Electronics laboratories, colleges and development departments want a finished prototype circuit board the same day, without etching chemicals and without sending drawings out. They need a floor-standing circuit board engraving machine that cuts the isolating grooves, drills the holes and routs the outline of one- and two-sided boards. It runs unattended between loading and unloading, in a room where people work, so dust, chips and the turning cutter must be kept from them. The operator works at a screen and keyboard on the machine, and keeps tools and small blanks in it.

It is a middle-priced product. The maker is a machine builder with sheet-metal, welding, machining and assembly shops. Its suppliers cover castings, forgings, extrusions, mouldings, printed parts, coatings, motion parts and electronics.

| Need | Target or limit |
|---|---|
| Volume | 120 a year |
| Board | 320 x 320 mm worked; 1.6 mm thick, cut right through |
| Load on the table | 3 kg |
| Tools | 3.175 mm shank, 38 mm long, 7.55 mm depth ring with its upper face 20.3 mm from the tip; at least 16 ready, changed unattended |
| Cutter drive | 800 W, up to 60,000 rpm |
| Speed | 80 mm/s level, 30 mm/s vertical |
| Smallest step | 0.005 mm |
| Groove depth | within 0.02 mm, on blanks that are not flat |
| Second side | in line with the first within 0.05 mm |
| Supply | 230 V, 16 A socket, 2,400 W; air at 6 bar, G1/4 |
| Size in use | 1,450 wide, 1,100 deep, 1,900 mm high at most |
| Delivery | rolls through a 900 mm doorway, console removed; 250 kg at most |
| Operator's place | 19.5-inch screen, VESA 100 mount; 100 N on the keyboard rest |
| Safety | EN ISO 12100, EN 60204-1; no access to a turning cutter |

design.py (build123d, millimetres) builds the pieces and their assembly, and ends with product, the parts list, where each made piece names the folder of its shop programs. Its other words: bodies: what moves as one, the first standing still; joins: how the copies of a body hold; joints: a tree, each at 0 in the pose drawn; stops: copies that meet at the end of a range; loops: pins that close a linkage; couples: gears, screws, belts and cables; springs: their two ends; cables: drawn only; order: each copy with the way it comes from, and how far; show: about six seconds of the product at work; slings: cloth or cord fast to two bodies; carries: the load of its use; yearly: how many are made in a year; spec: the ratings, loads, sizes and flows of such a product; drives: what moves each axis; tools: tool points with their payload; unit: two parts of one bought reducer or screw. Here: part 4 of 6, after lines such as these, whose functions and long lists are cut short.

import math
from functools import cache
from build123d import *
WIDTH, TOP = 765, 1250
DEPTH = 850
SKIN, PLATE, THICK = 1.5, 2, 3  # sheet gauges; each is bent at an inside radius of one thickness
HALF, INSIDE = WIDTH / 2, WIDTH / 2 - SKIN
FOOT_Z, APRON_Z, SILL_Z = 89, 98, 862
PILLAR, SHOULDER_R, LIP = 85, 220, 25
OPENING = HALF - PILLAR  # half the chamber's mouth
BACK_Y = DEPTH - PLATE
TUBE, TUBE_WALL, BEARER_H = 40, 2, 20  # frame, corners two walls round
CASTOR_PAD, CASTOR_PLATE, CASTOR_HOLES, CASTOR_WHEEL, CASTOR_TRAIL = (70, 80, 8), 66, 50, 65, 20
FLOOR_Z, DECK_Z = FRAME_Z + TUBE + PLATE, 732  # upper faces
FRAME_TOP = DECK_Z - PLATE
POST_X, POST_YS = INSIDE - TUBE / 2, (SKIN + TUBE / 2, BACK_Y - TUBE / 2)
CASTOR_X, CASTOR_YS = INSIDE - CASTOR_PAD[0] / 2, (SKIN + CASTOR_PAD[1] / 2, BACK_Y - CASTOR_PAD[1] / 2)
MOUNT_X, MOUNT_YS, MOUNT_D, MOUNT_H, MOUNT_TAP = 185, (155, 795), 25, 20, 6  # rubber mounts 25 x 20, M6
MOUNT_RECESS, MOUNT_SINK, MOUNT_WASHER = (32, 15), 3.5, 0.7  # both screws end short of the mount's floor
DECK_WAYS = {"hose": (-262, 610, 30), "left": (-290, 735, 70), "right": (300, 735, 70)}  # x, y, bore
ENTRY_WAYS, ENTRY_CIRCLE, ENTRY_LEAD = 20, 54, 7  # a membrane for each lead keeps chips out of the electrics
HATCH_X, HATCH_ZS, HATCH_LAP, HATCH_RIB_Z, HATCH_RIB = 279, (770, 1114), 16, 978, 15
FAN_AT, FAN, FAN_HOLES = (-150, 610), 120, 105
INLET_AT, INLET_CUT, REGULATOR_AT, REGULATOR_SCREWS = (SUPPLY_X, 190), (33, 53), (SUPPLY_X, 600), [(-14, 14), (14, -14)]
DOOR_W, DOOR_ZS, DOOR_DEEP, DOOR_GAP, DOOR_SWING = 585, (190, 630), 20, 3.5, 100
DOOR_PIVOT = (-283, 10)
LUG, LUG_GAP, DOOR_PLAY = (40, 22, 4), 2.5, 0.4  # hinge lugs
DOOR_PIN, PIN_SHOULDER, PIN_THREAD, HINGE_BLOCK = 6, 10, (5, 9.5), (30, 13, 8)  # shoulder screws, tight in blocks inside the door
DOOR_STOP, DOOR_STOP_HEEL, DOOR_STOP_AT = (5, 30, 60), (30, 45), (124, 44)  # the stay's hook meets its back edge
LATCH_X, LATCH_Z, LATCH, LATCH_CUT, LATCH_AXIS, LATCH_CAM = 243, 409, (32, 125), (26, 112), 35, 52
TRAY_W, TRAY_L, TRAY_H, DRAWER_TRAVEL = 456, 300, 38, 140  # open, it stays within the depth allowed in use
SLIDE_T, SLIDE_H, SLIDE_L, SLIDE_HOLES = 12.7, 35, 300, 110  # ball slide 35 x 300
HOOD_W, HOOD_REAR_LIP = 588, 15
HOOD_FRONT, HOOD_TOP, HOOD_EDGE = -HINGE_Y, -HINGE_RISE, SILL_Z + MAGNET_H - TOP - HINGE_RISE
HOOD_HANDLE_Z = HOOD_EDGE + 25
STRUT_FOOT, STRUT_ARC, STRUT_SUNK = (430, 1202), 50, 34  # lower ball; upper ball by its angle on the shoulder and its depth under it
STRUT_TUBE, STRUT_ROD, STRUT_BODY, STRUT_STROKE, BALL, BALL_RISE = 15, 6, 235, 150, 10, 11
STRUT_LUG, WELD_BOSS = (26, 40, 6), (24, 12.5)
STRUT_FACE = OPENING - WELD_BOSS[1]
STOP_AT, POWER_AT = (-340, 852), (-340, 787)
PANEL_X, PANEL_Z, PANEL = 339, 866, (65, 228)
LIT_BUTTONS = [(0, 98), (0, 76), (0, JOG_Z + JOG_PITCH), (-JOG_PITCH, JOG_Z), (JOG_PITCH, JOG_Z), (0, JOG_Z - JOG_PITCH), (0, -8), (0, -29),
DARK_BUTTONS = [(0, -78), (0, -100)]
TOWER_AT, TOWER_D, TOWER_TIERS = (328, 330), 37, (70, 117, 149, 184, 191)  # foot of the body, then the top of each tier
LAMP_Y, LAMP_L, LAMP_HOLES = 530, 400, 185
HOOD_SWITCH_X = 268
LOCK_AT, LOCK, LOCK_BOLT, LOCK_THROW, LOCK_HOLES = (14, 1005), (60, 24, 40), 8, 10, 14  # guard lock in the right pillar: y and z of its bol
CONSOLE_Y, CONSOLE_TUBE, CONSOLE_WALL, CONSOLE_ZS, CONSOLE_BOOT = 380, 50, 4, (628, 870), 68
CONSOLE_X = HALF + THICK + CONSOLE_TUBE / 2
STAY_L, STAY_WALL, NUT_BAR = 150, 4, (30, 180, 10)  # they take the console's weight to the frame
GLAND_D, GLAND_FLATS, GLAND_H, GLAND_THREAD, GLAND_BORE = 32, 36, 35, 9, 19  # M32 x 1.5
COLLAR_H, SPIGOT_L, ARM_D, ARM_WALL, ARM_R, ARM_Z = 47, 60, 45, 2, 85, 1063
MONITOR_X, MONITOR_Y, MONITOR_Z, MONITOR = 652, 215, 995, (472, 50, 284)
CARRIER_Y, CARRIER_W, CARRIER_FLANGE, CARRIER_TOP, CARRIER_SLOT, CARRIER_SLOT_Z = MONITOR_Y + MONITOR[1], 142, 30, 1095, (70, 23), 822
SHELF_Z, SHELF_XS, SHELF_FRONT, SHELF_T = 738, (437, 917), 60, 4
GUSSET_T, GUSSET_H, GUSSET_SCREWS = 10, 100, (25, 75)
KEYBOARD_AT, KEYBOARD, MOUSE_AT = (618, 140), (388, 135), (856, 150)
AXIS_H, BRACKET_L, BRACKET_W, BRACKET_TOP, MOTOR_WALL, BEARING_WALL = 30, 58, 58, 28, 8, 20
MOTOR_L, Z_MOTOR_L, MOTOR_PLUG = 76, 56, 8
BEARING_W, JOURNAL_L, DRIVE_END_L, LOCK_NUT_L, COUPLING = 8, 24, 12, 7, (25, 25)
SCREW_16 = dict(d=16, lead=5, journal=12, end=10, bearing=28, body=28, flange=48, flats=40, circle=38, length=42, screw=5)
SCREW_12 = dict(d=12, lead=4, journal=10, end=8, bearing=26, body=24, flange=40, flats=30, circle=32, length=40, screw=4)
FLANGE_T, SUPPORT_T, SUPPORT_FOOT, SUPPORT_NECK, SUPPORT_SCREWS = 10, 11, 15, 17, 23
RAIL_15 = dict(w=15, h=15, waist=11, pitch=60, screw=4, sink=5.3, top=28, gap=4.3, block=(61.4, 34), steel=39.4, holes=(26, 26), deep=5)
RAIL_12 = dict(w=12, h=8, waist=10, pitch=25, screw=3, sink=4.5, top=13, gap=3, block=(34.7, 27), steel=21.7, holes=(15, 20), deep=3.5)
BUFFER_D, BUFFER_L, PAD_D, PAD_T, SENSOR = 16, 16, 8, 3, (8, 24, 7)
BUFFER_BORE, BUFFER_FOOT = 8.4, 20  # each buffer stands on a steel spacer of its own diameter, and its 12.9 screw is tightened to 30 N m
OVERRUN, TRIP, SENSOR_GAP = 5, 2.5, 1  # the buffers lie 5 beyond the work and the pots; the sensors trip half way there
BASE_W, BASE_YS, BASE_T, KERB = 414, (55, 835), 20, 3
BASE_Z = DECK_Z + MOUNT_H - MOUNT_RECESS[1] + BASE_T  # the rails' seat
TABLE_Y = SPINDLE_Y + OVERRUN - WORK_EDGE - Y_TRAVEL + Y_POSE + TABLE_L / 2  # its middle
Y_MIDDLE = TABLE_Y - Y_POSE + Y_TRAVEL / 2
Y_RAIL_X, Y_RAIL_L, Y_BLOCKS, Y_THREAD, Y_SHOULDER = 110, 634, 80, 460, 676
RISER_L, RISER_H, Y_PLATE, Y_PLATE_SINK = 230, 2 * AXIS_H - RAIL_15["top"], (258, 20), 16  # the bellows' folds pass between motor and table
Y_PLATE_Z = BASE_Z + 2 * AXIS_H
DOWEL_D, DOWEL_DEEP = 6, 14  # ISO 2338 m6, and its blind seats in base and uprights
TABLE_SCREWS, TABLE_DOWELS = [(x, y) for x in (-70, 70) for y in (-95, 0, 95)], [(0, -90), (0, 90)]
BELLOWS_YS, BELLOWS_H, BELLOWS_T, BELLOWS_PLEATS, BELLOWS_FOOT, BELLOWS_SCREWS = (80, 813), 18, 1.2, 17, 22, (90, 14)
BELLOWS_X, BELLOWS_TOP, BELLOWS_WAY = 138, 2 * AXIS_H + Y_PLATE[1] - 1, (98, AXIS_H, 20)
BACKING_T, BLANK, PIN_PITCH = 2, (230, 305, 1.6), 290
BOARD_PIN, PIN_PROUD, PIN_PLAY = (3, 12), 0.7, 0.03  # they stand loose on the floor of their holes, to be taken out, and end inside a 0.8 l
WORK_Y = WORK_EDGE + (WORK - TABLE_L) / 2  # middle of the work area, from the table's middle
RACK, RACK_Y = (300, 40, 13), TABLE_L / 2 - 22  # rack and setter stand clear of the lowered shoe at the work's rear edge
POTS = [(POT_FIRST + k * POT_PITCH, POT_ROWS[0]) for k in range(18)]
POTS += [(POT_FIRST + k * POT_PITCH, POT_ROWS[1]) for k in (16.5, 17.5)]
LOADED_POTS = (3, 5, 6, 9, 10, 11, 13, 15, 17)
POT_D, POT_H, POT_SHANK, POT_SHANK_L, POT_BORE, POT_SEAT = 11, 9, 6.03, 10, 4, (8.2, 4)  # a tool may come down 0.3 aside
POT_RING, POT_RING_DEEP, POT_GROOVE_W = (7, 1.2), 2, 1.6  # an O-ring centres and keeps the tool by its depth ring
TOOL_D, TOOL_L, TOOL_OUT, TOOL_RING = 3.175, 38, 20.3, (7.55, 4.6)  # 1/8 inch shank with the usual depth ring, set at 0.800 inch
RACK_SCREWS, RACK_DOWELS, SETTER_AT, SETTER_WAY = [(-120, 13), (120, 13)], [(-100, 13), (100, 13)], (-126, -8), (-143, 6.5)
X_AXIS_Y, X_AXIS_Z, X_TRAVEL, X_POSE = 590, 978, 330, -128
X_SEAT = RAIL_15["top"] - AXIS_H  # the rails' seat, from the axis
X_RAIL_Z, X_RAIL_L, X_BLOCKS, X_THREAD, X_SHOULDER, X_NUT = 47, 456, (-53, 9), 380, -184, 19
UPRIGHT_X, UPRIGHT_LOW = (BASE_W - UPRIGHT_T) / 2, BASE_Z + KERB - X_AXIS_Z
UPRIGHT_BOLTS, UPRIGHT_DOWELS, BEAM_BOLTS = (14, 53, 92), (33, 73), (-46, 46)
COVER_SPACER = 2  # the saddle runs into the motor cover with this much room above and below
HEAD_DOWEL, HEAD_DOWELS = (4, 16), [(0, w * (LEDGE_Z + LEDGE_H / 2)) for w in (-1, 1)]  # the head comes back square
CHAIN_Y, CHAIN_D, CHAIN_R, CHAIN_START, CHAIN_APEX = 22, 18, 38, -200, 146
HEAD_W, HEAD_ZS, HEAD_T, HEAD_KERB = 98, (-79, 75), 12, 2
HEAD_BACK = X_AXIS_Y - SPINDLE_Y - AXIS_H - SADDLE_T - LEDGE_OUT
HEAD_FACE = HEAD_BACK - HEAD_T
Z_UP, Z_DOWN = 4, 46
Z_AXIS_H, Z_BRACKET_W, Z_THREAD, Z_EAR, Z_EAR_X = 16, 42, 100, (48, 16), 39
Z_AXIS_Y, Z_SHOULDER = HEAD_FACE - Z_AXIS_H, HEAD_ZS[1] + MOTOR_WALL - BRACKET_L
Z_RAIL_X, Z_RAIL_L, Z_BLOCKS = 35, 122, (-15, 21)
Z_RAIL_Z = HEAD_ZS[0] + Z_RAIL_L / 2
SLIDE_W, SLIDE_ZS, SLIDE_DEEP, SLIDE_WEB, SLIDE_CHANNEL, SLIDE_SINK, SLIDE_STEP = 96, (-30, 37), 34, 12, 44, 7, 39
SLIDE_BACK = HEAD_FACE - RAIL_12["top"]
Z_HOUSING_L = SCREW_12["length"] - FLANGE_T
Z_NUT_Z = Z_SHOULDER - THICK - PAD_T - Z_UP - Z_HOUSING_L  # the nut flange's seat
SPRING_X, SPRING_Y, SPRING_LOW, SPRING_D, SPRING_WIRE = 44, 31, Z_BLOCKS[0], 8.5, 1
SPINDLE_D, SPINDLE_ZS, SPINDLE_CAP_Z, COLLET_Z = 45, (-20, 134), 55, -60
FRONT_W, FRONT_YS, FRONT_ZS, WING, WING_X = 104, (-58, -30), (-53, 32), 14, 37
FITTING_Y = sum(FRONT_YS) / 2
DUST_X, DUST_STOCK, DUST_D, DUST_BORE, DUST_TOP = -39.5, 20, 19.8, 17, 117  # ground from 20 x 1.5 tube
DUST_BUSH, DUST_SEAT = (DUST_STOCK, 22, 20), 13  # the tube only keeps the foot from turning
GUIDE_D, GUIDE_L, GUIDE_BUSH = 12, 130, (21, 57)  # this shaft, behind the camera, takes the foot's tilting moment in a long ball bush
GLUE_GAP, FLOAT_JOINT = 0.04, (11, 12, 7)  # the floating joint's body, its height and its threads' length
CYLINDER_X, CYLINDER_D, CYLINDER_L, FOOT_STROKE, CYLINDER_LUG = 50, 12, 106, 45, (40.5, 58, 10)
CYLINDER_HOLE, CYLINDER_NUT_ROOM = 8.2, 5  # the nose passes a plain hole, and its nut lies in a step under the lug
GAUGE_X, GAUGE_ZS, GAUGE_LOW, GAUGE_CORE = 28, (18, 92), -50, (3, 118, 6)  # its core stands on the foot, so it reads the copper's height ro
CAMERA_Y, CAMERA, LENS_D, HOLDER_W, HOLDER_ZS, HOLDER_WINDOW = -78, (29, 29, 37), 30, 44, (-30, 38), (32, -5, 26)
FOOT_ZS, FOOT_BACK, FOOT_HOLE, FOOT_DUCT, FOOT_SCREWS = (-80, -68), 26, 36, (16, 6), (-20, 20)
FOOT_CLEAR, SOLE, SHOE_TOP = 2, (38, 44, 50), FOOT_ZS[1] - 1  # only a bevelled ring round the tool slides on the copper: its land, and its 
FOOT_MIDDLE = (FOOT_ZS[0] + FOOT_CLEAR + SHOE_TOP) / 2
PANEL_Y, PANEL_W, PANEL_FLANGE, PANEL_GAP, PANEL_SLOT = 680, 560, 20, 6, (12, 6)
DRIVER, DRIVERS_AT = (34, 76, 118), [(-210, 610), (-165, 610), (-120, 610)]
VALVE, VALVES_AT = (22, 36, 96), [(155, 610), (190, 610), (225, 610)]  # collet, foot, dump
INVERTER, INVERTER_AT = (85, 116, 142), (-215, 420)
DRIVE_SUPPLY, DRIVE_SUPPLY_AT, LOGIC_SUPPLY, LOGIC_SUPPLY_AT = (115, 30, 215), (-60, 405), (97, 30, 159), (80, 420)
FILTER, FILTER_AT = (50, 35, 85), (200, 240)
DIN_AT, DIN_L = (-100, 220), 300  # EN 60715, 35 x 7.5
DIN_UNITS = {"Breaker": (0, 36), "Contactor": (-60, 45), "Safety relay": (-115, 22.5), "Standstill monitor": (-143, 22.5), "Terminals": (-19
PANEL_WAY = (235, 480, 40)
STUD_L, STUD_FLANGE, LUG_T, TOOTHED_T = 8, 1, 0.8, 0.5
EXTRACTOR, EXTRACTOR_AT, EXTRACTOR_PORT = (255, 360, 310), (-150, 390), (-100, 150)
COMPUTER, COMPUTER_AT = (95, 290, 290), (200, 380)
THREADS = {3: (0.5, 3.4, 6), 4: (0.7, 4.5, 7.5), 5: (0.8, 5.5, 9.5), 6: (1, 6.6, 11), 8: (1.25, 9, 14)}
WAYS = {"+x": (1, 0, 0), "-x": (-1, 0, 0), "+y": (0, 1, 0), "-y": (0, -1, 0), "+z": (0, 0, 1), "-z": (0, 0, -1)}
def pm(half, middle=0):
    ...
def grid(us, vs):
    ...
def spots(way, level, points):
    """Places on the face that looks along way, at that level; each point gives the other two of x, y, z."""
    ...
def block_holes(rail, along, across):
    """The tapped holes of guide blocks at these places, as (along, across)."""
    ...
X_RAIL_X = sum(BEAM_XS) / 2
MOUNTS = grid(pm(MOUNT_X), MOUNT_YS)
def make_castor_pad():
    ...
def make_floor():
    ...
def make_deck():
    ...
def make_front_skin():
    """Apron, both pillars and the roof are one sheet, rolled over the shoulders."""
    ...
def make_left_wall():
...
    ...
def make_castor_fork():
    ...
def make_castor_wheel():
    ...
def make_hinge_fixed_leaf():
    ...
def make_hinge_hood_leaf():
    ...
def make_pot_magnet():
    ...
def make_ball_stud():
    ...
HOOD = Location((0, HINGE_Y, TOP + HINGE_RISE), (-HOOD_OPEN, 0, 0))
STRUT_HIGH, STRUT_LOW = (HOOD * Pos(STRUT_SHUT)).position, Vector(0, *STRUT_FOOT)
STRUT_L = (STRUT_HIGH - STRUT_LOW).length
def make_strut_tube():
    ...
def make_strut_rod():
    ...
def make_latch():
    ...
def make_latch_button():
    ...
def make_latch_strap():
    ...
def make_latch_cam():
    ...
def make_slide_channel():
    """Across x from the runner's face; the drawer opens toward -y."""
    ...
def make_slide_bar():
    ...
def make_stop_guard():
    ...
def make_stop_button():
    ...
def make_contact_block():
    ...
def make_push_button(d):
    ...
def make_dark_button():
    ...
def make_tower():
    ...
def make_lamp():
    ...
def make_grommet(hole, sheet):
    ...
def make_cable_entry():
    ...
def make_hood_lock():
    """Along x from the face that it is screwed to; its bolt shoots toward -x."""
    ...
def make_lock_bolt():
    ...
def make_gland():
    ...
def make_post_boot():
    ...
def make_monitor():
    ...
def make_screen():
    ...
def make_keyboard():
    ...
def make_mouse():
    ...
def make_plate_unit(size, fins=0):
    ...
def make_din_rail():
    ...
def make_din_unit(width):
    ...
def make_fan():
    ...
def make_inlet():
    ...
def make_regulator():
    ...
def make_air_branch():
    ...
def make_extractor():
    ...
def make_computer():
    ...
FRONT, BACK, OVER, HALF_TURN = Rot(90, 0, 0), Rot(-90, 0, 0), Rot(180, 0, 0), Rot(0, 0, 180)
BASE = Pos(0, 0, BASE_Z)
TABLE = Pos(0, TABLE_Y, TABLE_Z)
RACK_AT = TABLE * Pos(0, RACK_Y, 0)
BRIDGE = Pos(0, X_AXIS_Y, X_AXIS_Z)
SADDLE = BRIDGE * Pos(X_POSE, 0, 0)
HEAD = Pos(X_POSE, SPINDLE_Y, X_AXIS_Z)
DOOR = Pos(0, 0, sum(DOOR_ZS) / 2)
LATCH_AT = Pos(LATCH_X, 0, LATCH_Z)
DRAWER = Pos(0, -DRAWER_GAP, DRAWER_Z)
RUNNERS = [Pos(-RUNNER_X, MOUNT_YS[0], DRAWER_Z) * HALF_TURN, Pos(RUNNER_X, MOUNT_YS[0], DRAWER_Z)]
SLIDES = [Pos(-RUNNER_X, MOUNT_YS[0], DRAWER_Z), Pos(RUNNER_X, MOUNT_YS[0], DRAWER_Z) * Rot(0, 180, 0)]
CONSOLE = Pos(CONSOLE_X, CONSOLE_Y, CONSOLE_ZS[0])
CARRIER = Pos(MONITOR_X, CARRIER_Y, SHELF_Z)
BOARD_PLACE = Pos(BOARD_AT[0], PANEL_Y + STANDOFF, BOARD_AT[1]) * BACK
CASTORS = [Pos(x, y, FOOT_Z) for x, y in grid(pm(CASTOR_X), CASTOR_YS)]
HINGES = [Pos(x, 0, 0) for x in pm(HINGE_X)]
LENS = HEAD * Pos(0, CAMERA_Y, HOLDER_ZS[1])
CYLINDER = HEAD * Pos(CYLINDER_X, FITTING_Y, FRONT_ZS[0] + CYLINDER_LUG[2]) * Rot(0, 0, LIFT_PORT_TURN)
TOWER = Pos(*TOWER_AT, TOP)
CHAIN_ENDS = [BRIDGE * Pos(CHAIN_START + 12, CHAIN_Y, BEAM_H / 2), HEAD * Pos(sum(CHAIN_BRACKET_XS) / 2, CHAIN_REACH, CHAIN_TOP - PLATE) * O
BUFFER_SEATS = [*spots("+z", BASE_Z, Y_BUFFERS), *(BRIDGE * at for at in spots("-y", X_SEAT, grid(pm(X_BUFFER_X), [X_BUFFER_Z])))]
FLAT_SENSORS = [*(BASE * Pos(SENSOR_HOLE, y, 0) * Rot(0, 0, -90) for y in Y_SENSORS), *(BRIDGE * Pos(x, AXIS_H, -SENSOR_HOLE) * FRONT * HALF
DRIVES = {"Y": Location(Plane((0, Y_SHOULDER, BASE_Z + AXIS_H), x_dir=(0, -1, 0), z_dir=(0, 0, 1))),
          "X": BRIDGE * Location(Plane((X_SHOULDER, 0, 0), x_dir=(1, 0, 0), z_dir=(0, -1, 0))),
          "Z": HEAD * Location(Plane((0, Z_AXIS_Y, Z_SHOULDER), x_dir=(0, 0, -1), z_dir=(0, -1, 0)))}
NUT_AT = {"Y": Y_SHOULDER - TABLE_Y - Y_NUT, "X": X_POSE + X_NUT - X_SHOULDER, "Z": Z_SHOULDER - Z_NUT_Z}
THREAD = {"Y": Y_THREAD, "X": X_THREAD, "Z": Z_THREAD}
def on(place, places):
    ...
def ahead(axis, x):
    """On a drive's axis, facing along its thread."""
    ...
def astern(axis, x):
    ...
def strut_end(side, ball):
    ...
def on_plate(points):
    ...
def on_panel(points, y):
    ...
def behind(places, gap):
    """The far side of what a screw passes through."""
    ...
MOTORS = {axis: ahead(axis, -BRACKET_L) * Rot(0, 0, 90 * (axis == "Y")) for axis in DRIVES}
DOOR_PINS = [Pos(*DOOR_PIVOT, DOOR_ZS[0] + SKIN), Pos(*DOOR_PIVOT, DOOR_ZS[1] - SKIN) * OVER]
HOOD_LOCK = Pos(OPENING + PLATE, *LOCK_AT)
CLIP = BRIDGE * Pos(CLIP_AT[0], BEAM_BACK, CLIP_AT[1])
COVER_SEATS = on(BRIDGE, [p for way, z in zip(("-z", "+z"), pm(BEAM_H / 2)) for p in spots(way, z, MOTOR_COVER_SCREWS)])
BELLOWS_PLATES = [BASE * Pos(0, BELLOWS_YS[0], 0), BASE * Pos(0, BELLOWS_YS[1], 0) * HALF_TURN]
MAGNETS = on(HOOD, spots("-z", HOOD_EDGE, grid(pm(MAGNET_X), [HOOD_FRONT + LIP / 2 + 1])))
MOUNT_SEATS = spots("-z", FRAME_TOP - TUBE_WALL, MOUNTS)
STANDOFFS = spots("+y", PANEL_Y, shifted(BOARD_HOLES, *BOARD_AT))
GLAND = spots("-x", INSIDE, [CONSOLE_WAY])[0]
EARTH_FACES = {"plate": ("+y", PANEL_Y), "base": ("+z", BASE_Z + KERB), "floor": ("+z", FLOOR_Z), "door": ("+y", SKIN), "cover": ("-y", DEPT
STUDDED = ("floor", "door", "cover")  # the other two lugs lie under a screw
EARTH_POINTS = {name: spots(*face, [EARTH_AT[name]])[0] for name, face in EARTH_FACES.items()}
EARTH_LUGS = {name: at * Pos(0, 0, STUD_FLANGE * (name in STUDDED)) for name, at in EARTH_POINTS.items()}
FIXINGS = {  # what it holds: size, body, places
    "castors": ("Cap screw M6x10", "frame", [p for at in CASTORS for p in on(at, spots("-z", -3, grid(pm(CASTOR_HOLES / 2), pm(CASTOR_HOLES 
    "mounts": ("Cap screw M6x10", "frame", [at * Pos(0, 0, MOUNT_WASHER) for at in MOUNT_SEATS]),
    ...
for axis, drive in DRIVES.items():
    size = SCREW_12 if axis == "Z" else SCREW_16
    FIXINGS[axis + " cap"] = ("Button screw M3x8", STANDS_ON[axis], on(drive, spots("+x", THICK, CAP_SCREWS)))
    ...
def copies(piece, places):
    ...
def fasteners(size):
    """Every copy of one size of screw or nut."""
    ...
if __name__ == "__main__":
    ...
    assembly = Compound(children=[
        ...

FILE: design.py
        Pos(DOOR_PIVOT[0] + DOOR_STOP_AT[0], DOOR_PIVOT[1] + DOOR_STOP_AT[1], FLOOR_Z) * make_door_stop(),  # Door stop-1
        *copies(make_castor_pad(), CASTORS),  # Castor pad
        Pos(0, 0, FLOOR_Z) * make_floor(),  # Floor-1
        Pos(0, 0, DECK_Z) * make_deck(),  # Deck-1
        Location() * make_front_skin(),  # Front skin-1
        Pos(SKIN / 2 - HALF, 0, 0) * make_left_wall(),  # Left wall-1
        Pos(HALF - SKIN / 2, 0, 0) * make_right_wall(),  # Right wall-1
        *copies(make_inner_cheek(), [Pos(x, 0, 0) for x in pm(OPENING + PLATE / 2)]),  # Inner cheek
        Pos(0, BACK_Y, 0) * make_back_wall(),  # Back wall-1
        Pos(POST_X, CONSOLE_Y, FRAME_TOP + STAY_L / 2) * Rot(0, -90, 0) * make_console_stay(),  # Console stay-1
        *copies(make_hinge_lug(), [Pos(*DOOR_PIVOT, z) for z in (DOOR_ZS[0] - LUG_GAP - LUG[2], DOOR_ZS[1] + LUG_GAP + DOOR_PLAY)]),  # Hinge lug
        Pos(POST_X - TUBE / 2, DOOR_DEEP, LATCH_Z + LATCH_AXIS) * make_keeper(),  # Keeper-1
        *copies(make_weld_boss(), [*spots("+x", -OPENING, [STRUT_FOOT]), *spots("-x", OPENING, [STRUT_FOOT])]),  # Weld boss
        *copies(make_castor_fork(), [at * (HALF_TURN if at.position.Y > DEPTH / 2 else Location()) for at in CASTORS]),  # Castor fork
        *copies(make_castor_wheel(), [Pos(x, y, CASTOR_WHEEL / 2) * Rot(0, 90, 0) for x, y in grid(pm(CASTOR_X), (CASTOR_YS[0] + CASTOR_TRAIL, CASTOR_YS[1] - CASTOR_TRAIL))]),  # Castor wheel
        *copies(make_rubber_mount(), spots("+z", DECK_Z, MOUNTS)),  # Rubber mount
        *copies(make_ring(6.4, 11, MOUNT_WASHER), MOUNT_SEATS),  # Mount washer
        *copies(make_earth_stud(), [EARTH_POINTS[name] for name in STUDDED]),  # Earth stud
        *copies(make_ring(4.3, 9, LUG_T), EARTH_LUGS.values()),  # Earth lug
        *copies(make_ring(4.3, 8, TOOTHED_T), [at * Pos(0, 0, LUG_T) for at in EARTH_LUGS.values()]),  # Toothed washer
        *copies(make_grommet(BELLOWS_WAY[2], PLATE), [at * Pos(-BELLOWS_WAY[0], -PLATE, BELLOWS_WAY[1]) * FRONT for at in BELLOWS_PLATES]),  # Grommet 20
        Pos(*DECK_WAYS["hose"][:2], DECK_Z) * make_grommet(DECK_WAYS["hose"][2], PLATE),  # Grommet 30-1
        *copies(make_grommet(PANEL_WAY[2], PLATE), spots("+y", PANEL_Y, [PANEL_WAY[:2]])),  # Grommet 40
        *copies(make_cable_entry(), [Pos(*DECK_WAYS[k][:2], DECK_Z) for k in ("left", "right")]),  # Grommet 70
        GLAND * make_gland(),  # Cable gland-1
        behind([GLAND], SKIN)[0] * make_nut(GLAND_D, 41, 7),  # Gland nut-1
        Pos(0, DEPTH, 0) * make_rear_hatch(),  # Rear hatch-1
        Pos(0, DEPTH, HATCH_RIB_Z) * make_hatch_rib(),  # Hatch rib-1
        Pos(0, DEPTH, 0) * make_rear_cover(),  # Rear cover-1
        Pos(FAN_AT[0], DEPTH, FAN_AT[1]) * make_fan(),  # Fan-1
        Pos(INLET_AT[0], DEPTH, INLET_AT[1]) * make_inlet(),  # Mains inlet-1
        Pos(REGULATOR_AT[0], DEPTH, REGULATOR_AT[1]) * make_regulator(),  # Air regulator-1
        Pos(REGULATOR_AT[0], DEPTH, REGULATOR_AT[1]) * FRONT * make_air_branch(),  # Air branch-1

        DOOR * make_door(),  # Door-1
        *copies(make_hinge_block(), DOOR_PINS),  # Hinge block
        *copies(make_shoulder_screw(), behind(DOOR_PINS, 0)),  # Door pin
        *copies(make_ring(DOOR_PIN + 0.2, 12, LUG_GAP - 0.05), behind(DOOR_PINS, SKIN + 0.05)),  # Door washer
        DOOR_PINS[0] * make_door_stay(),  # Door stay-1
        LATCH_AT * make_latch(),  # Latch-1
        LATCH_AT * Pos(0, 0, -40) * make_latch_button(),  # Latch button-1
        LATCH_AT * make_latch_strap(),  # Latch strap-1
        LATCH_AT * Pos(0, 0, LATCH_AXIS) * make_latch_cam(),  # Latch cam-1
        DRAWER * make_drawer_front(),  # Drawer front-1
        DRAWER * make_drawer_tray(),  # Drawer tray-1
        *copies(make_runner(), RUNNERS),  # Runner
        *copies(make_slide_channel(), SLIDES),  # Slide channel
        *copies(make_slide_bar(), SLIDES),  # Slide bar
        *copies(make_handle(), [DRAWER * Pos(0, -PLATE, 0) * FRONT, HOOD * Pos(0, HOOD_FRONT, HOOD_HANDLE_Z) * FRONT]),  # Handle

        HOOD * make_hood_skin(),  # Hood skin-1
        *copies(make_hood_cheek(), [HOOD * Pos(x, 0, 0) for x in pm(HOOD_W / 2 - THICK / 2)]),  # Hood cheek
        *copies(make_strut_lug(), [HOOD * on_shoulder(x, STRUT_ARC, STRUT_SUNK) for x in pm(STRUT_FACE + STRUT_LUG[2] / 2)]),  # Strut lug
        HOOD * make_window(),  # Window-1
        HOOD * make_window_frame(),  # Window frame-1
        *copies(make_pot_magnet(), MAGNETS),  # Pot magnet
        *copies(make_hinge_fixed_leaf(), on(Pos(HOOD.position), HINGES)),  # Roof leaf
        *copies(make_hinge_hood_leaf(), on(HOOD, HINGES)),  # Hood leaf
        *copies(make_ball_stud(), [strut_end(side, ball) for ball in (STRUT_HIGH, STRUT_LOW) for side in (-1, 1)]),  # Ball stud
        *copies(make_strut_tube(), [strut_end(side, STRUT_HIGH) for side in (-1, 1)]),  # Strut tube
        *copies(make_strut_rod(), [strut_end(side, STRUT_LOW) for side in (-1, 1)]),  # Strut rod

        Pos(STOP_AT[0], 0, STOP_AT[1]) * FRONT * make_stop_guard(),  # Stop guard-1
        Pos(STOP_AT[0], -2, STOP_AT[1]) * FRONT * make_stop_button(),  # Stop button-1
        Pos(STOP_AT[0], SKIN, STOP_AT[1]) * BACK * make_contact_block(),  # Stop contacts-1
        Pos(POWER_AT[0], 0, POWER_AT[1]) * FRONT * make_push_button(22),  # Power button-1
        Pos(POWER_AT[0], -1, POWER_AT[1]) * FRONT * make_ring(15, 20, 1),  # Power light-1
        Pos(POWER_AT[0], SKIN, POWER_AT[1]) * BACK * make_nut(22, 25, 3),  # Nut M22-1
        Pos(PANEL_X, 0, PANEL_Z) * make_button_plate(),  # Button plate-1
        *copies(make_push_button(16), on_panel(LIT_BUTTONS, -SKIN)),  # Lit button
        *copies(make_ring(9, 14, 1), on_panel(LIT_BUTTONS, -SKIN - 1)),  # Button light
        *copies(make_dark_button(), on_panel(DARK_BUTTONS, -SKIN)),  # Dark button
        *copies(make_ring(16, 19.5, 3), [*behind(on_panel(LIT_BUTTONS + DARK_BUTTONS, 0), 0), TOWER * Pos(0, 0, -SKIN) * OVER]),  # Ring nut M16
        TOWER * make_tower(),  # Tower-1
        TOWER * Pos(0, 0, TOWER_TIERS[1]) * make_ring(TOWER_D - 5, TOWER_D, TOWER_TIERS[2] - TOWER_TIERS[1]),  # Green tier-1
        TOWER * Pos(0, 0, TOWER_TIERS[2]) * make_ring(TOWER_D - 5, TOWER_D, TOWER_TIERS[3] - TOWER_TIERS[2]),  # Red tier-1
        TOWER * Pos(0, 0, TOWER_TIERS[3]) * make_barrel(TOWER_D, TOWER_TIERS[4] - TOWER_TIERS[3]),  # Tower cap-1
        Pos(0, LAMP_Y, TOP - SKIN) * make_lamp(),  # Lamp-1
        Pos(HOOD_SWITCH_X, LIP / 2 + 2, SILL_Z + 1) * OVER * make_barrel(12, 40, (15, (0, 1))),  # Hood switch-1
        HOOD_LOCK * make_hood_lock(),  # Hood lock-1
        HOOD_LOCK * make_lock_bolt(),  # Lock bolt-1
        *copies(make_nut(12, 17, 4), [Pos(HOOD_SWITCH_X, LIP / 2 + 2, SILL_Z - SKIN) * OVER, HEAD * Pos(GAUGE_X, FITTING_Y, FRONT_ZS[1])]),  # Nut M12

        CONSOLE * make_console_post(),  # Console post-1
        CONSOLE * Pos(CONSOLE_WALL - CONSOLE_TUBE / 2, 0, 0) * make_nut_bar(),  # Nut bar-1
        Pos(HALF, CONSOLE_Y, CONSOLE_ZS[0]) * make_console_spacer(),  # Console spacer-1
        CONSOLE * make_post_boot(),  # Post boot-1
        Pos(CONSOLE_X, CONSOLE_Y, CONSOLE_ZS[1]) * make_console_pivot(),  # Console pivot-1
        Pos(CONSOLE_X, CONSOLE_Y, CONSOLE_ZS[1] + COLLAR_H) * make_console_arm(),  # Console arm-1
        CARRIER * make_monitor_carrier(),  # Monitor carrier-1
        *copies(make_shelf_gusset(), [CARRIER * Pos(x, 0, 0) for x in pm((CARRIER_W + GUSSET_T) / 2)]),  # Shelf gusset
        CARRIER * make_keyboard_shelf(),  # Keyboard shelf-1
        Pos(MONITOR_X, MONITOR_Y, MONITOR_Z) * make_monitor(),  # Monitor-1
        Pos(MONITOR_X, MONITOR_Y, MONITOR_Z) * make_screen(),  # Screen-1
        Pos(*KEYBOARD_AT, SHELF_Z) * make_keyboard(),  # Keyboard-1
        Pos(*MOUSE_AT, SHELF_Z) * Rot(0, 0, 35) * make_mouse(),  # Mouse-1

        Pos(0, PANEL_Y, 0) * make_electrics_plate(),  # Electrics plate-1
        *copies(make_plate_unit(DRIVER, 4), on_plate(DRIVERS_AT)),  # Stepper driver
        on_plate(VALVES_AT)[0] * make_plate_unit(VALVE),  # Collet valve-1
        on_plate(VALVES_AT)[1] * make_plate_unit(VALVE),  # Foot valve-1
        on_plate(VALVES_AT)[2] * make_plate_unit(VALVE),  # Dump valve-1

        on_plate([INVERTER_AT])[0] * make_plate_unit(INVERTER, 10),  # Inverter-1
        on_plate([DRIVE_SUPPLY_AT])[0] * make_plate_unit(DRIVE_SUPPLY),  # Drive supply-1
        on_plate([LOGIC_SUPPLY_AT])[0] * make_plate_unit(LOGIC_SUPPLY),  # Logic supply-1
        on_plate([FILTER_AT])[0] * make_plate_unit(FILTER),  # Mains filter-1
        on_plate([DIN_AT])[0] * make_din_rail(),  # DIN rail-1
        Pos(DIN_UNITS["Breaker"][0], PANEL_Y, DIN_AT[1]) * make_din_unit(DIN_UNITS["Breaker"][1]),  # Breaker-1
        Pos(DIN_UNITS["Contactor"][0], PANEL_Y, DIN_AT[1]) * make_din_unit(DIN_UNITS["Contactor"][1]),  # Contactor-1
        Pos(DIN_UNITS["Safety relay"][0], PANEL_Y, DIN_AT[1]) * make_din_unit(DIN_UNITS["Safety relay"][1]),  # Safety relay-1
        Pos(DIN_UNITS["Standstill monitor"][0], PANEL_Y, DIN_AT[1]) * make_din_unit(DIN_UNITS["Standstill monitor"][1]),  # Standstill monitor-1
        Pos(DIN_UNITS["Terminals"][0], PANEL_Y, DIN_AT[1]) * make_din_unit(DIN_UNITS["Terminals"][1]),  # Terminals-1
        *copies(make_standoff(), STANDOFFS),  # Standoff
        BOARD_PLACE * make_motion_board(),  # Motion board-1
        Pos(*EXTRACTOR_AT, FLOOR_Z) * make_extractor(),  # Extractor-1
        Pos(*COMPUTER_AT, FLOOR_Z) * make_computer(),  # Computer-1

        BASE * make_base(),  # Base-1
        *copies(make_rail(RAIL_15, Y_RAIL_L), [BASE * Pos(x, Y_MIDDLE, 0) * Rot(0, 0, 90) for x in pm(Y_RAIL_X)]),  # Y rail
        *copies(make_guide_block(RAIL_15), [BASE * Pos(x, y, 0) * Rot(0, 0, 90 if x < 0 else -90) for x, y in grid(pm(Y_RAIL_X), pm(Y_BLOCKS, TABLE_Y))]),  # Y block
        *copies(make_riser(), [BASE * Pos(x, TABLE_Y, RAIL_15["top"]) for x in pm(Y_RAIL_X)]),  # Riser
        Pos(0, TABLE_Y, Y_PLATE_Z) * make_table_saddle(),  # Table saddle-1
        TABLE * make_table(),  # Table-1
        *copies(make_pin(*BOARD_PIN), on(TABLE, spots("+z", BACKING_T + PIN_PROUD - BOARD_PIN[1], grid([0], pm(PIN_PITCH / 2, WORK_Y))))),  # Board pin
        TABLE * Pos(0, WORK_Y, 0) * make_backing_sheet(),  # Backing sheet-1
        TABLE * Pos(0, WORK_Y, BACKING_T) * make_blank(),  # Copper blank-1
        RACK_AT * make_tool_rack(),  # Tool rack-1
        *copies(make_tool_pot(), on(RACK_AT, spots("+z", RACK[2], POTS))),  # Tool pot
        *copies(make_pot_ring(), on(RACK_AT, spots("+z", RACK[2] + POT_H - POT_RING_DEEP, POTS))),  # Pot ring
        *copies(make_tool(), [HEAD * Pos(0, 0, COLLET_Z), *on(RACK_AT, spots("+z", RACK[2] + POT_H - POT_SEAT[1] + TOOL_RING[1], [POTS[k] for k in LOADED_POTS]))]),  # Tool
        RACK_AT * Pos(*SETTER_AT, RACK[2]) * make_tool_setter(),  # Tool setter-1
        *copies(make_pin(DOWEL_D, 24), [*on(RACK_AT, spots("+z", -12, RACK_DOWELS)), *spots("+z", BASE_Z + KERB - 12, grid(pm(UPRIGHT_X), [X_AXIS_Y + y for y in UPRIGHT_DOWELS])),
                                   *on(TABLE, spots("+z", -24.5, TABLE_DOWELS))]),  # Dowel
        *copies(make_bellows_plate(), BELLOWS_PLATES),  # Bellows plate
        Pos(0, BELLOWS_YS[0], BASE_Z) * make_bellows(TABLE_Y - RISER_L / 2 - BELLOWS_YS[0]),  # Front bellows-1
        Pos(0, TABLE_Y + RISER_L / 2, BASE_Z) * make_bellows(BELLOWS_YS[1] - TABLE_Y - RISER_L / 2),  # Rear bellows-1
        *copies(make_ring(BUFFER_BORE, BUFFER_D, BUFFER_FOOT), BUFFER_SEATS),  # Stop spacer
        *copies(make_ring(BUFFER_BORE, BUFFER_D, BUFFER_L), [at * Pos(0, 0, BUFFER_FOOT) for at in BUFFER_SEATS]),  # Buffer
        *copies(make_flat_sensor(), FLAT_SENSORS),  # Limit sensor

        *copies(make_motor_bracket(), [DRIVES[a] for a in "YX"]),  # Motor bracket
        DRIVES["Z"] * make_z_bracket(),  # Z bracket-1
        *copies(make_bearing_cap(), DRIVES.values()),  # Bearing cap
        *copies(make_end_support(), [DRIVES[a] * Pos(THREAD[a], 0, 0) for a in "YX"]),  # End support
        *copies(make_nut_housing(), [DRIVES[a] * Pos(NUT_AT[a], 0, 0) for a in "YX"]),  # Nut housing
        HEAD * Pos(0, Z_AXIS_Y, Z_NUT_Z) * make_z_nut_housing(),  # Z nut housing-1
        ahead("Y", 0) * make_ball_screw(SCREW_16, Y_THREAD),  # Y ball screw-1
        ahead("X", 0) * make_ball_screw(SCREW_16, X_THREAD),  # X ball screw-1
        ahead("Z", 0) * make_ball_screw(SCREW_12, Z_THREAD, floating=False),  # Z ball screw-1
        ahead("Y", NUT_AT["Y"]) * make_ball_nut(SCREW_16),  # Y ball nut-1
        ahead("X", NUT_AT["X"]) * make_ball_nut(SCREW_16),  # X ball nut-1
        ahead("Z", NUT_AT["Z"]) * make_ball_nut(SCREW_12),  # Z ball nut-1
        *copies(make_ring(12, 17.1, BEARING_W), [ahead(a, -k * BEARING_W) for a in "YX" for k in (1, 2)]),  # Inner ring 12
        *copies(make_ring(17.7, 28, BEARING_W), [ahead(a, -k * BEARING_W) for a in "YX" for k in (1, 2)]),  # Outer ring 12
        *copies(make_ring(10, 15.1, BEARING_W), [ahead("Z", -k * BEARING_W) for k in (1, 2)]),  # Inner ring Z
        *copies(make_ring(15.7, 26, BEARING_W), [ahead("Z", -k * BEARING_W) for k in (1, 2)]),  # Outer ring Z
        *copies(make_ring(10, 15.1, BEARING_W), [ahead(a, THREAD[a]) for a in "YX"]),  # Inner ring 10
        *copies(make_ring(15.7, 26, BEARING_W), [ahead(a, THREAD[a]) for a in "YX"]),  # Outer ring 10
        *copies(make_ring(9.6, 13.4, 1), [ahead(a, THREAD[a] + BEARING_W) for a in "YX"]),  # Circlip
        *copies(make_lock_nut(SCREW_16), [astern(a, -2 * BEARING_W) for a in "YX"]),  # Lock nut M12
        astern("Z", -2 * BEARING_W) * make_lock_nut(SCREW_12),  # Lock nut M10-1
        *copies(make_coupling(SCREW_16), [astern(a, -JOURNAL_L - 0.5) for a in "YX"]),  # Coupling
        astern("Z", -JOURNAL_L - 0.5) * make_coupling(SCREW_12),  # Z coupling-1
        *copies(make_motor(MOTOR_L), [MOTORS[a] for a in "YX"]),  # Motor
        *copies(make_motor_shaft(), [ahead(a, -BRACKET_L) for a in "YX"]),  # Motor shaft
        MOTORS["Z"] * make_motor(Z_MOTOR_L),  # Z motor-1
        MOTORS["Z"] * Pos(0, 0, -Z_MOTOR_L) * make_motor_brake(),  # Z brake-1
        ahead("Z", -BRACKET_L) * make_motor_shaft(),  # Z motor shaft-1

        *copies(make_upright(), [BRIDGE * Pos(x, 0, 0) for x in pm(UPRIGHT_X)]),  # Upright
        BRIDGE * make_beam(),  # Beam-1
        *copies(make_rail(RAIL_15, X_RAIL_L), [BRIDGE * Pos(X_RAIL_X, X_SEAT, z) * FRONT for z in pm(X_RAIL_Z)]),  # X rail
        *copies(make_guide_block(RAIL_15), [SADDLE * Pos(x, X_SEAT, z) * FRONT * Rot(0, 0, 180 * (z < 0)) for z in pm(X_RAIL_Z) for x in X_BLOCKS]),  # X block
        SADDLE * make_saddle(),  # Saddle-1
        BRIDGE * make_beam_cover(),  # Beam cover-1
        BRIDGE * make_motor_cover(),  # Motor cover-1
        *copies(make_ring(4.3, 9, COVER_SPACER), COVER_SEATS),  # Cover spacer
        CLIP * make_hose_clip(),  # Hose clip-1
        *copies(make_pin(*HEAD_DOWEL), on(HEAD, spots("-y", HEAD_BACK + HEAD_DOWEL[1] / 2, HEAD_DOWELS))),  # Head dowel
        *copies(make_chain_end(), CHAIN_ENDS),  # Chain end
        HEAD * make_chain_bracket(),  # Chain bracket-1

        HEAD * make_head_plate(),  # Head plate-1
        *copies(make_rail(RAIL_12, Z_RAIL_L), [HEAD * Pos(x, HEAD_FACE, Z_RAIL_Z) * FRONT * Rot(0, 0, 90) for x in pm(Z_RAIL_X)]),  # Z rail
        *copies(make_guide_block(RAIL_12), [HEAD * Pos(x, HEAD_FACE, z) * FRONT * Rot(0, 0, 90) for x, z in grid(pm(Z_RAIL_X), Z_BLOCKS)]),  # Z block
        HEAD * Pos(0, 0, HEAD_ZS[0]) * make_stop_plate(),  # Stop plate-1
        *copies(make_barrel(PAD_D, PAD_T), on(HEAD, [*spots("+z", HEAD_ZS[0], grid(pm(Z_RAIL_X), [SLIDE_BACK - 5])),
                                                    *spots("+z", Z_NUT_Z + Z_HOUSING_L, grid(pm(17), [Z_AXIS_Y]))])),  # Stop pad
        HEAD * make_z_slide(),  # Z slide-1
        HEAD * Pos(-Z_EAR_X, Z_AXIS_Y - BRACKET_TOP + Z_EAR[1] / 2, SLIDE_ZS[1] + Z_UP + SENSOR_GAP) * make_barrel(8, 45),  # Z home sensor-1
        HEAD * Pos(-Z_EAR_X, Z_AXIS_Y - BRACKET_TOP + Z_EAR[1] / 2, HEAD_ZS[1] + MOTOR_WALL) * make_nut(8, 13, 4),  # Nut M8-1
        HEAD * Pos(SPRING_X, SPRING_Y, SPRING_LOW) * make_balance_spring(),  # Balance spring-1
        HEAD * make_spindle_clamp(),  # Spindle clamp-1
        HEAD * make_spindle(),  # Spindle-1
        HEAD * make_spindle_cap(),  # Spindle cap-1
        HEAD * make_spindle_shaft(),  # Spindle shaft-1
        *copies(make_head_cheek(), [HEAD * Pos(x, 0, 0) for x in pm((HEAD_W + THICK) / 2)]),  # Head cheek
        HEAD * make_head_front(),  # Head front-1
        HEAD * make_camera_holder(),  # Camera holder-1
        LENS * make_camera(),  # Camera-1
        LENS * make_lens(),  # Lens-1
        LENS * Pos(0, 0, LENS_RING[0]) * make_ring(LENS_D - 4, LENS_D, LENS_RING[1] - LENS_RING[0]),  # Focus ring-1
        LENS * Pos(0, 0, LENS_HOOD[1]) * make_ring(LENS_D - 4, LENS_D, LENS_HOOD[2] - LENS_HOOD[1]),  # Lens barrel-1
        HEAD * Pos(GAUGE_X, FITTING_Y, GAUGE_ZS[0]) * make_height_sensor(),  # Height sensor-1
        HEAD * Pos(GAUGE_X, FITTING_Y, FOOT_ZS[1]) * make_sensor_core(),  # Sensor core-1
        HEAD * Pos(GAUGE_X, FITTING_Y, GAUGE_ZS[1]) * make_sensor_plug(),  # Sensor plug-1
        HEAD * Pos(GAUGE_X, FITTING_Y, GAUGE_ZS[1] + 12) * make_ring(10, 15, 9),  # Plug ring-1
        CYLINDER * make_cylinder(),  # Foot cylinder-1
        CYLINDER * make_cylinder_rod(),  # Foot rod-1
        HEAD * Pos(CYLINDER_X, FITTING_Y, FRONT_ZS[0] + CYLINDER_NUT_ROOM) * OVER * make_nut(8, 13, 4),  # Nut M8-2
        HEAD * Pos(CYLINDER_X, FITTING_Y, FOOT_ZS[1]) * make_floating_joint(),  # Floating joint-1
        HEAD * Pos(0, FITTING_Y, FRONT_ZS[0]) * make_ring(GUIDE_D + 0.03, *GUIDE_BUSH),  # Guide bush-1
        HEAD * Pos(0, FITTING_Y, FOOT_ZS[0] + FOOT_CLEAR) * make_pin(GUIDE_D, GUIDE_L),  # Guide shaft-1
        HEAD * Pos(DUST_X, FITTING_Y, FRONT_ZS[0]) * make_ring(*DUST_BUSH),  # Tube bush-1
        *copies(make_shoe_insert(), on(HEAD, spots("-y", FRONT_YS[1], grid(FOOT_SCREWS, [FOOT_MIDDLE])))),  # Shoe insert
        HEAD * make_foot_bar(),  # Foot bar-1
        HEAD * make_dust_shoe(),  # Dust shoe-1
        HEAD * Pos(DUST_X, FITTING_Y, DUST_LOW) * make_dust_tube(),  # Dust tube-1
        HEAD * Pos(DUST_X, FITTING_Y, DUST_TOP) * make_hose_cuff(),  # Hose cuff-1

        *fasteners("Black screw M4x12"),  # Black screw M4x12
        *fasteners("Black screw M5x12"),  # Black screw M5x12
        *fasteners("Black screw M5x20"),  # Black screw M5x20
        *fasteners("Button screw M3x6"),  # Button screw M3x6
        *fasteners("Button screw M3x8"),  # Button screw M3x8
        *fasteners("Button screw M4x6"),  # Button screw M4x6
        *fasteners("Button screw M4x8"),  # Button screw M4x8
        *fasteners("Button screw M4x10"),  # Button screw M4x10
        *fasteners("Button screw M4x12"),  # Button screw M4x12
        *fasteners("Button screw M5x10"),  # Button screw M5x10
        *fasteners("Cap screw M3x10"),  # Cap screw M3x10
        *fasteners("Cap screw M3x12"),  # Cap screw M3x12
        *fasteners("Cap screw M3x16"),  # Cap screw M3x16
        *fasteners("Cap screw M3x30"),  # Cap screw M3x30
        *fasteners("Cap screw M4x12"),  # Cap screw M4x12
        *fasteners("Cap screw M4x16"),  # Cap screw M4x16
        *fasteners("Cap screw M4x20"),  # Cap screw M4x20
        *fasteners("Cap screw M4x30"),  # Cap screw M4x30
        *fasteners("Cap screw M4x35"),  # Cap screw M4x35
        *fasteners("Cap screw M4x40"),  # Cap screw M4x40
        *fasteners("Cap screw M5x12"),  # Cap screw M5x12
        *fasteners("Cap screw M5x16"),  # Cap screw M5x16
        *fasteners("Cap screw M5x25"),  # Cap screw M5x25
        *fasteners("Cap screw M5x50"),  # Cap screw M5x50
        *fasteners("Cap screw M6x10"),  # Cap screw M6x10
        *fasteners("Cap screw M8x16"),  # Cap screw M8x16
        *fasteners("Cap screw M8x25"),  # Cap screw M8x25
        *fasteners("Cap screw M8x30"),  # Cap screw M8x30
        *fasteners("Cap screw M8x40"),  # Cap screw M8x40
        *fasteners("Cap screw M8x50"),  # Cap screw M8x50
        *fasteners("Clinch nut M3"),  # Clinch nut M3
        *fasteners("Clinch nut M4"),  # Clinch nut M4
        *fasteners("Nut M3"),  # Nut M3
        *fasteners("Nut M4"),  # Nut M4
        *fasteners("Nut M5"),  # Nut M5
        *fasteners("Set screw M4x6"),  # Set screw M4x6
        *fasteners("Sunk screw M5x16"),  # Sunk screw M5x16
    ])


# ================================================================ product
def made(material, finish, *names):
    return {name: {"folder": name.lower().replace(" ", "_"), "material": material, "finish": finish} for name in names}


def bought(what, material, finish, grams, *threads):
    return {"bought": what, "material": material, "finish": finish, "grams": grams, "threads": [t for group in threads for t in group]}


def male(d, pitch, z0, z1):
    return [{"male": True, "d": d, "pitch": pitch, "from": [0, 0, z0], "to": [0, 0, z1]}]


def female(d, pitch, z0, z1):
    return [{"male": False, "d": d, "pitch": pitch, "from": [0, 0, z0], "to": [0, 0, z1]}]


def tapped(m, places, depth):
    return [{"male": False, "d": m, "pitch": THREADS[m][0], "from": point(p), "to": point(p * Pos(0, 0, -depth))} for p in places]


def point(place):
    return [round(v, 3) for v in place.position]


def pointing(place, way=(0, 0, 1)):
    return [round(v, 5) for v in (place * Pos(*way)).position - place.position]


def some(piece, *numbers):
    return [f"{piece}-{n}" for n in numbers]


def every(piece, count):
    return some(piece, *range(1, count + 1))


def one(*pieces):
    return [f"{piece}-1" for piece in pieces]


def holding(key):
    """The names of the fasteners that hold that."""
    size, _, places = FIXINGS[key]
    keys = list(FIXINGS)
    before = sum(len(FIXINGS[k][2]) for k in keys[:keys.index(key)] if FIXINGS[k][0] == size)
    return some(size, *range(before + 1, before + len(places) + 1))


def earthing(name):
    """The lug and the toothed washer at an earth point."""
    return [f"{piece}-{list(EARTH_POINTS).index(name) + 1}" for piece in ("Earth lug", "Toothed washer")]


def put(names, way=None, travel=60, **more):
    return [{"put": names, **({"from": list(WAYS[way] if isinstance(way, str) else way), "travel": travel} if way else {}), **more}]


def screw_in(*keys, then=(), only=lambda at: True):
    """One step for each direction that these fasteners come from; then: the rest of their way out."""
    steps = []
    for key in keys:
        size, _, places = FIXINGS[key]
        travel = int(size.rpartition("x")[2]) + 8 if "x" in size else 10
        chosen = {name: tuple(pointing(p)) for name, p in zip(holding(key), places) if only(p.position)}
        for way in dict.fromkeys(chosen.values()):
            names = [name for name in chosen if chosen[name] == way]
            steps += put(names, path=[[travel * v for v in way], *then]) if then else put(names, way, travel)
    return steps


def earth_steps(name):
    return [step for piece in earthing(name) for step in put([piece], EARTH_FACES[name][0], 20)] + screw_in(f"{name} earth")


def group(name, *steps):
    return [{"group": name, "steps": [s for some_steps in steps for s in some_steps]}]


def joined(kind, piece, *others):
    return [[piece, other, kind] for other in others]


def paired(kind, these, those):
    return [[a, b, kind] for a, b in zip(these, those)]


WHITE, BLACK, ALUMINIUM = "#e9edef paint", "#25292b paint", "aluminium"
RAIL_NAMES = {axis: f"profile rail and carriage {size}, {length} long" for axis, size, length in (("Y", "15", Y_RAIL_L), ("X", "15", X_RAIL_L), ("Z", "miniature 12", Z_RAIL_L))}
SCREW_NAMES = {axis: f"ball screw and nut {size}, thread {THREAD[axis]} long, preloaded, ends machined to order" for axis, size in (("Y", "16 x 5"), ("X", "16 x 5"), ("Z", "12 x 4"))}
STEPPER, Z_STEPPER = "NEMA stepper motor 23, 56 x 76, D shaft 8, 1.9 N m, 2.8 A", "NEMA stepper motor 23, 56 x 56, D shaft 8, 1.2 N m, 2.8 A, with spring-applied brake 1 N m, 24 V 8 W"
SPINDLE = "motor spindle 45 mm, 800 W, 60000 rpm, air-cooled, air-released 3.175 collet, thermistor"
GAS_SPRING = f"gas spring 6/15, stroke {STRUT_STROKE}, length {STRUT_L:.0f}, 150 N, ball sockets"  # supplied to length and force
CASTOR, HINGE, BALL_SLIDE = "swivel castor with brake, 65 x 28 PU, plate 66 x 66, 90 kg", "die-cast hinge 52 x 52", f"ball-bearing drawer slide 35 x 12.7, 300 long, stopped at {DRAWER_TRAVEL} to order, hold-in detent, 35 kg"
LATCH_NAME = "flush swing-handle cabinet latch 125 x 32, quarter turn, ramped cam, grip adjustable 20 to 26"
THRUST_12, THRUST_10 = (f"angular contact ball bearing {size}, of a preloaded pair" for size in ("7001, 12 x 28 x 8", "7000, 10 x 26 x 8"))
SIGNAL_TOWER, CAMERA_NAME = "signal tower 24 V 2 W, red and green, folding foot", "USB camera 29 x 29, 5 V, with lens and ring light"
POWER_BUTTON, LIT_BUTTON = "panel push button 22 mm, latching, blue ring 24 V", "panel push button 16 mm, momentary, blue ring 24 V"
AIR_CYLINDER, HEIGHT_SENSOR, SCREEN_NAME = "pen air cylinder 10 x 45, double acting, nose M8 x 1, with push-in fittings", "LVDT displacement sensor M12, free core, 50 mm, 24 V, output 0 to 10 V, repeats to 0.002 mm, with plug", "monitor 19.5 inch, 230 V 18 W, VESA 100"
GUARD_LOCK = f"guard lock, bolt {LOCK_BOLT} x {LOCK_THROW}, shot by a spring and drawn by a 24 V 4 W solenoid, two monitoring contacts"
GLAND_NAME = "cable gland M32 x 1.5, nylon, with a slit insert for four cables"
STANDARDS = {"Cap screw": "ISO4762", "Button screw": "ISO7380", "Black screw": "ISO7380", "Set screw": "ISO4026", "Sunk screw": "ISO10642", "Nut": "ISO4032", "Clinch nut": "CLINCH"}

PIECES = {
    **made("mild steel S235", WHITE, "Post", "Side rail", "Cross rail", "Bearer", "Plate bearer", "Castor pad", "Console stay", "Hinge lug", "Keeper", "Weld boss",
           "Plate lug", "Hinge block", "Door stay", "Door stop", "Console post", "Nut bar", "Console spacer", "Console pivot", "Console arm", "Monitor carrier"),
    **made("steel DC01", WHITE, "Floor", "Deck", "Front skin", "Left wall", "Right wall", "Inner cheek", "Back wall", "Rear hatch", "Hatch rib", "Rear cover", "Door",
           "Drawer front", "Drawer tray", "Button plate", "Motor cover", "Chain bracket"),
    **made("steel DC01", BLACK, "Hood skin", "Hood cheek", "Window frame", "Bellows plate"),
    **made("mild steel S235", BLACK, "Strut lug", "Handle", "Shelf gusset", "Keyboard shelf"),
    **made("galvanised steel DX51D", "zinc steel", "Electrics plate", "Runner"),
    **made("acrylic", "clear", "Window"),
    **made("stainless steel 304", "stainless steel", "Beam cover", "Dust tube", "Bearing cap", "Stop plate"),
    **made("aluminium 6061-T6", ALUMINIUM, "Base", "Riser", "Table saddle", "Table", "Tool rack", "Motor bracket", "Z bracket", "End support", "Nut housing", "Z nut housing",
           "Upright", "Beam", "Saddle", "Head plate", "Z slide", "Spindle clamp", "Head cheek", "Head front", "Camera holder", "Foot bar"),
    **made("PA12", "white plastic", "Dust shoe"),
    **made("brass C360", "nickel", "Tool pot"),
    **made("MDF", "#eceae4 paint", "Backing sheet"),
    **made("FR4", "green plastic", "Motion board"),
    **{size: {"bought": f"{STANDARDS[size.rpartition(' ')[0]]} {size.rpartition(' ')[2]}", **({"finish": "blackened steel"} if size.startswith("Black") else {})}
       for size, _, _ in FIXINGS.values()},
    "Dowel": {"bought": "ISO2338 6x24"},
    "Board pin": {"bought": "ISO2338 3x12"},
    "Head dowel": {"bought": "ISO2338 4x16"},
    "Pot ring": {"bought": "ORING 7x1.2"},
    "Shoe insert": {"bought": "INSERT M4x8"},
    "Door pin": bought("shoulder screw ISO 7379, 6 x 10, M5", "alloy steel 42CrMo4", "blackened steel", 6, male(PIN_THREAD[0], THREADS[5][0], 0, -PIN_THREAD[1])),
    "Guide shaft": bought(f"hardened and ground shaft {GUIDE_D} h6, {GUIDE_L} long", "hardened shaft steel", "chrome", 115),
    "Guide bush": bought("long linear ball bush LM12LUU, 12 x 21 x 57, sealed", "bearing steel", "ground steel", 80),
    "Tube bush": bought("dry-running polymer plain bush 20 x 22 x 20", "acetal (POM)", "dark grey plastic", 2),
    "Floating joint": bought("miniature floating joint M4, 0.5 mm and 4 degrees of float", "steel", "nickel", 9,
                             male(4, 0.7, 0, -FLOAT_JOINT[2]), female(4, 0.7, FLOAT_JOINT[1], FLOAT_JOINT[1] - FLOAT_JOINT[2] - 1)),
    "Cover spacer": bought("steel spacer 4.3 x 9 x 2", "zinc steel", "zinc steel", 0.8),
    "Hose clip": bought("cushioned P-clip 42 x 15", "zinc steel", "black rubber", 22),
    "Inner ring 12": bought(THRUST_12, "bearing steel", "ground steel", 7), "Outer ring 12": bought(THRUST_12, "bearing steel", "ground steel", 14),
    "Inner ring Z": bought(THRUST_10, "bearing steel", "ground steel", 6), "Outer ring Z": bought(THRUST_10, "bearing steel", "ground steel", 13),
    "Inner ring 10": {"bought": "BEARING 6000"}, "Outer ring 10": {"bought": "BEARING 6000"},
    "Circlip": bought("external circlip DIN 471, 10 x 1", "spring steel", "blackened steel", 0.4),
    "Lock nut M12": bought("self-locking slotted nut M12 x 1", "steel", "blackened steel", 10, female(12, 1, 0, LOCK_NUT_L)),
    "Lock nut M10": bought("self-locking slotted nut M10 x 1", "steel", "blackened steel", 8, female(10, 1, 0, LOCK_NUT_L)),
    "Coupling": bought("jaw coupling with clamp hubs 25 x 25, bores 8 and 10, 5 N m", "aluminium", ALUMINIUM, 28),
    "Z coupling": bought("jaw coupling with clamp hubs 25 x 25, bores 8 and 8, 5 N m", "aluminium", ALUMINIUM, 29),
    "Motor": bought(STEPPER, "laminated steel", "black paint", 1030), "Motor shaft": bought(STEPPER, "stainless steel 303", "ground steel", 16),
    "Z brake": bought(Z_STEPPER, "steel", "black paint", 400),
    "Z motor": bought(Z_STEPPER, "laminated steel", "black paint", 690), "Z motor shaft": bought(Z_STEPPER, "stainless steel 303", "ground steel", 16),
    **{f"{axis} ball screw": bought(SCREW_NAMES[axis], "bearing steel", "bright steel", grams, male(size["d"], size["lead"], 0, THREAD[axis]), male(size["journal"], 1, -JOURNAL_L, 1 - 2 * BEARING_W))
       for axis, size, grams in (("Y", SCREW_16, 705), ("X", SCREW_16, 590), ("Z", SCREW_12, 100))},
    **{f"{axis} ball nut": bought(SCREW_NAMES[axis], "bearing steel", "grey steel", grams, female(size["d"], size["lead"], FLANGE_T - size["length"], FLANGE_T))
       for axis, size, grams in (("Y", SCREW_16, 190), ("X", SCREW_16, 190), ("Z", SCREW_12, 137))},
    **{f"{axis} rail": bought(RAIL_NAMES[axis], "bearing steel", "ground steel", grams) for axis, grams in (("Y", 908), ("X", 660), ("Z", 80))},
    **{f"{axis} block": bought(RAIL_NAMES[axis], "bearing steel", "ground steel", grams, tapped(rail["screw"], spots("+z", rail["top"], block_holes(rail, [0], [0])), rail["deep"]))
       for axis, rail, grams in (("Y", RAIL_15, 180), ("X", RAIL_15, 180), ("Z", RAIL_12, 34))},
    "Buffer": bought("polyurethane buffer 16 x 16 on a steel sleeve, bore 8.4, 90 Shore A", "TPU", "light grey rubber", 11),
    "Stop spacer": bought("steel spacer 8.4 x 16 x 20", "zinc steel", "zinc steel", 23),
    "Stop pad": bought("self-adhesive polyurethane buffer 8 x 3, 90 Shore A", "TPU", "black rubber", 0.2),
    "Limit sensor": bought("flat inductive proximity sensor 8 x 24, all metals, range 2.5 mm, 24 V NPN", "PBT-GF30", "#e8a317 plastic", 5),
    "Z home sensor": bought("inductive proximity sensor M8, all metals, range 3 mm, 24 V NPN", "brass", "nickel", 14, male(8, 1, 0, 45)),
    "Front bellows": bought("U-shaped way-cover bellows 276 x 76 with PVC stiffeners, 17 folds 18 deep, 45 closed, 475 drawn out, front", "fabric", "black rubber", 160),
    "Rear bellows": bought("U-shaped way-cover bellows 276 x 76 with PVC stiffeners, 17 folds 18 deep, 45 closed, 475 drawn out, rear", "fabric", "black rubber", 160),
    "Balance spring": bought("extension spring 1 x 8.5, free length 74, 0.4 N/mm", "spring steel", "zinc steel", 9),
    "Spindle": bought(SPINDLE, "stainless steel", "stainless steel", 1030), "Spindle cap": bought(SPINDLE, "aluminium", "#17408f paint", 120),
    "Spindle shaft": bought(SPINDLE, "bearing steel", "ground steel", 90),
    "Tool": bought("carbide engraving cutter, 3.175 shank, 38 long, with depth ring", "carbide", "grey steel", 4),
    "Tool setter": bought("tool length setter 24 mm, M8 stud, 24 V", "stainless steel", "stainless steel", 25, male(8, 1.25, 0, -10)),
    "Copper blank": {**bought("copper-clad laminate 230 x 305 x 1.6", "FR4", "copper", 230), "prop": True},
    "Camera": bought(CAMERA_NAME, "aluminium", ALUMINIUM, 55), "Lens": bought(CAMERA_NAME, "aluminium", "black paint", 90),
    "Focus ring": bought(CAMERA_NAME, "aluminium", "chrome", 3), "Lens barrel": bought(CAMERA_NAME, "aluminium", ALUMINIUM, 24),

    "Height sensor": bought(HEIGHT_SENSOR, "brass", "nickel", 70, male(12, 1, 0, 40)),
    "Sensor core": bought(HEIGHT_SENSOR, "stainless steel", "stainless steel", 7, male(GAUGE_CORE[0], 0.5, 0, -GAUGE_CORE[2])), "Sensor plug": bought(HEIGHT_SENSOR, "PA6", "black plastic", 6),
    "Plug ring": bought(HEIGHT_SENSOR, "PA6", "#e8601c plastic", 1),
    "Foot cylinder": bought(AIR_CYLINDER, "stainless steel", "stainless steel", 38, male(8, 1, 0, -CYLINDER_LUG[2])),
    "Foot rod": bought(AIR_CYLINDER, "stainless steel", "chrome", 12, male(4, 0.7, ROD_END, ROD_END - FLOAT_JOINT[2])),
    "Hose cuff": bought("hose cuff 20 mm with worm-drive clip", "TPE", "grey plastic", 10),
    "Chain end": bought(f"end bracket of energy chain 15 x 20, R{CHAIN_R}", "PA6-GF30", "black plastic", 6),
    "Castor fork": bought(CASTOR, "zinc steel", "zinc steel", 380), "Castor wheel": bought(CASTOR, "TPU", "dark grey rubber", 130),
    "Rubber mount": bought("rubber buffer mount 25 x 20 M6, two tapped holes", "rubber", "black rubber", 26, female(6, 1, 0, MOUNT_TAP), female(6, 1, MOUNT_H, MOUNT_H - MOUNT_TAP)),
    "Mount washer": bought("toothed lock washer DIN 6797 A 6.4", "spring steel", "zinc steel", 0.3),
    "Cable gland": bought(GLAND_NAME, "PA6", "light grey plastic", 32, male(GLAND_D, 1.5, 0, -GLAND_THREAD)), "Gland nut": bought("locknut M32 x 1.5, nylon", "PA6", "light grey plastic", 5.5, female(GLAND_D, 1.5, 0, 7)),
    **{f"Grommet {d}": bought(f"rubber grommet for a {d} mm hole", "rubber", "black rubber", d / 8) for d in (20, 30, 40)},
    "Grommet 70": bought(f"membrane cable entry for a 70 mm hole, {ENTRY_WAYS} leads, dust-tight", "rubber", "black rubber", 14),
    "Door washer": bought("nylon spacer 6.2 x 12 x 2.5", "PA6", "white plastic", 0.2),
    "Latch": bought(LATCH_NAME, "zinc", "black paint", 210, tapped(4, spots("+y", 18, grid([0], (-45, 0))), 8)), "Latch button": bought(LATCH_NAME, "zinc", "chrome", 8),
    "Latch strap": bought("fixing strap of the cabinet latch", "zinc steel", "zinc steel", 40), "Latch cam": bought(LATCH_NAME, "zinc steel", "zinc steel", 35),
    "Slide channel": bought(BALL_SLIDE, "zinc steel", "zinc steel", 170, tapped(4, spots("-x", 0, grid(pm(SLIDE_HOLES), [0])), 4.2)),
    "Slide bar": bought(BALL_SLIDE, "zinc steel", "zinc steel", 130, tapped(4, spots("+x", SLIDE_T, grid(pm(SLIDE_HOLES), [0])), 6)),
    "Roof leaf": bought(HINGE, "zinc", "black paint", 45), "Hood leaf": bought(HINGE, "zinc", "black paint", 40),
    "Pot magnet": bought("pot magnet 14 x 4, counterbored", "steel", "nickel", 4),
    "Ball stud": bought(GAS_SPRING, "zinc steel", "zinc steel", 8, male(6, 1, -BALL_RISE, -BALL_RISE - 7)),
    "Strut tube": bought(GAS_SPRING, "mild steel S235", "black paint", 110), "Strut rod": bought(GAS_SPRING, "steel C35", "chrome", 50),
    "Stop guard": bought("guard collar for a 22 mm emergency stop", "PC", "#f0c814 plastic", 15),
    "Stop button": bought("emergency stop button 22 mm, twist release", "PC", "#c0201c plastic", 30, male(22, 1.5, 0, -16)),
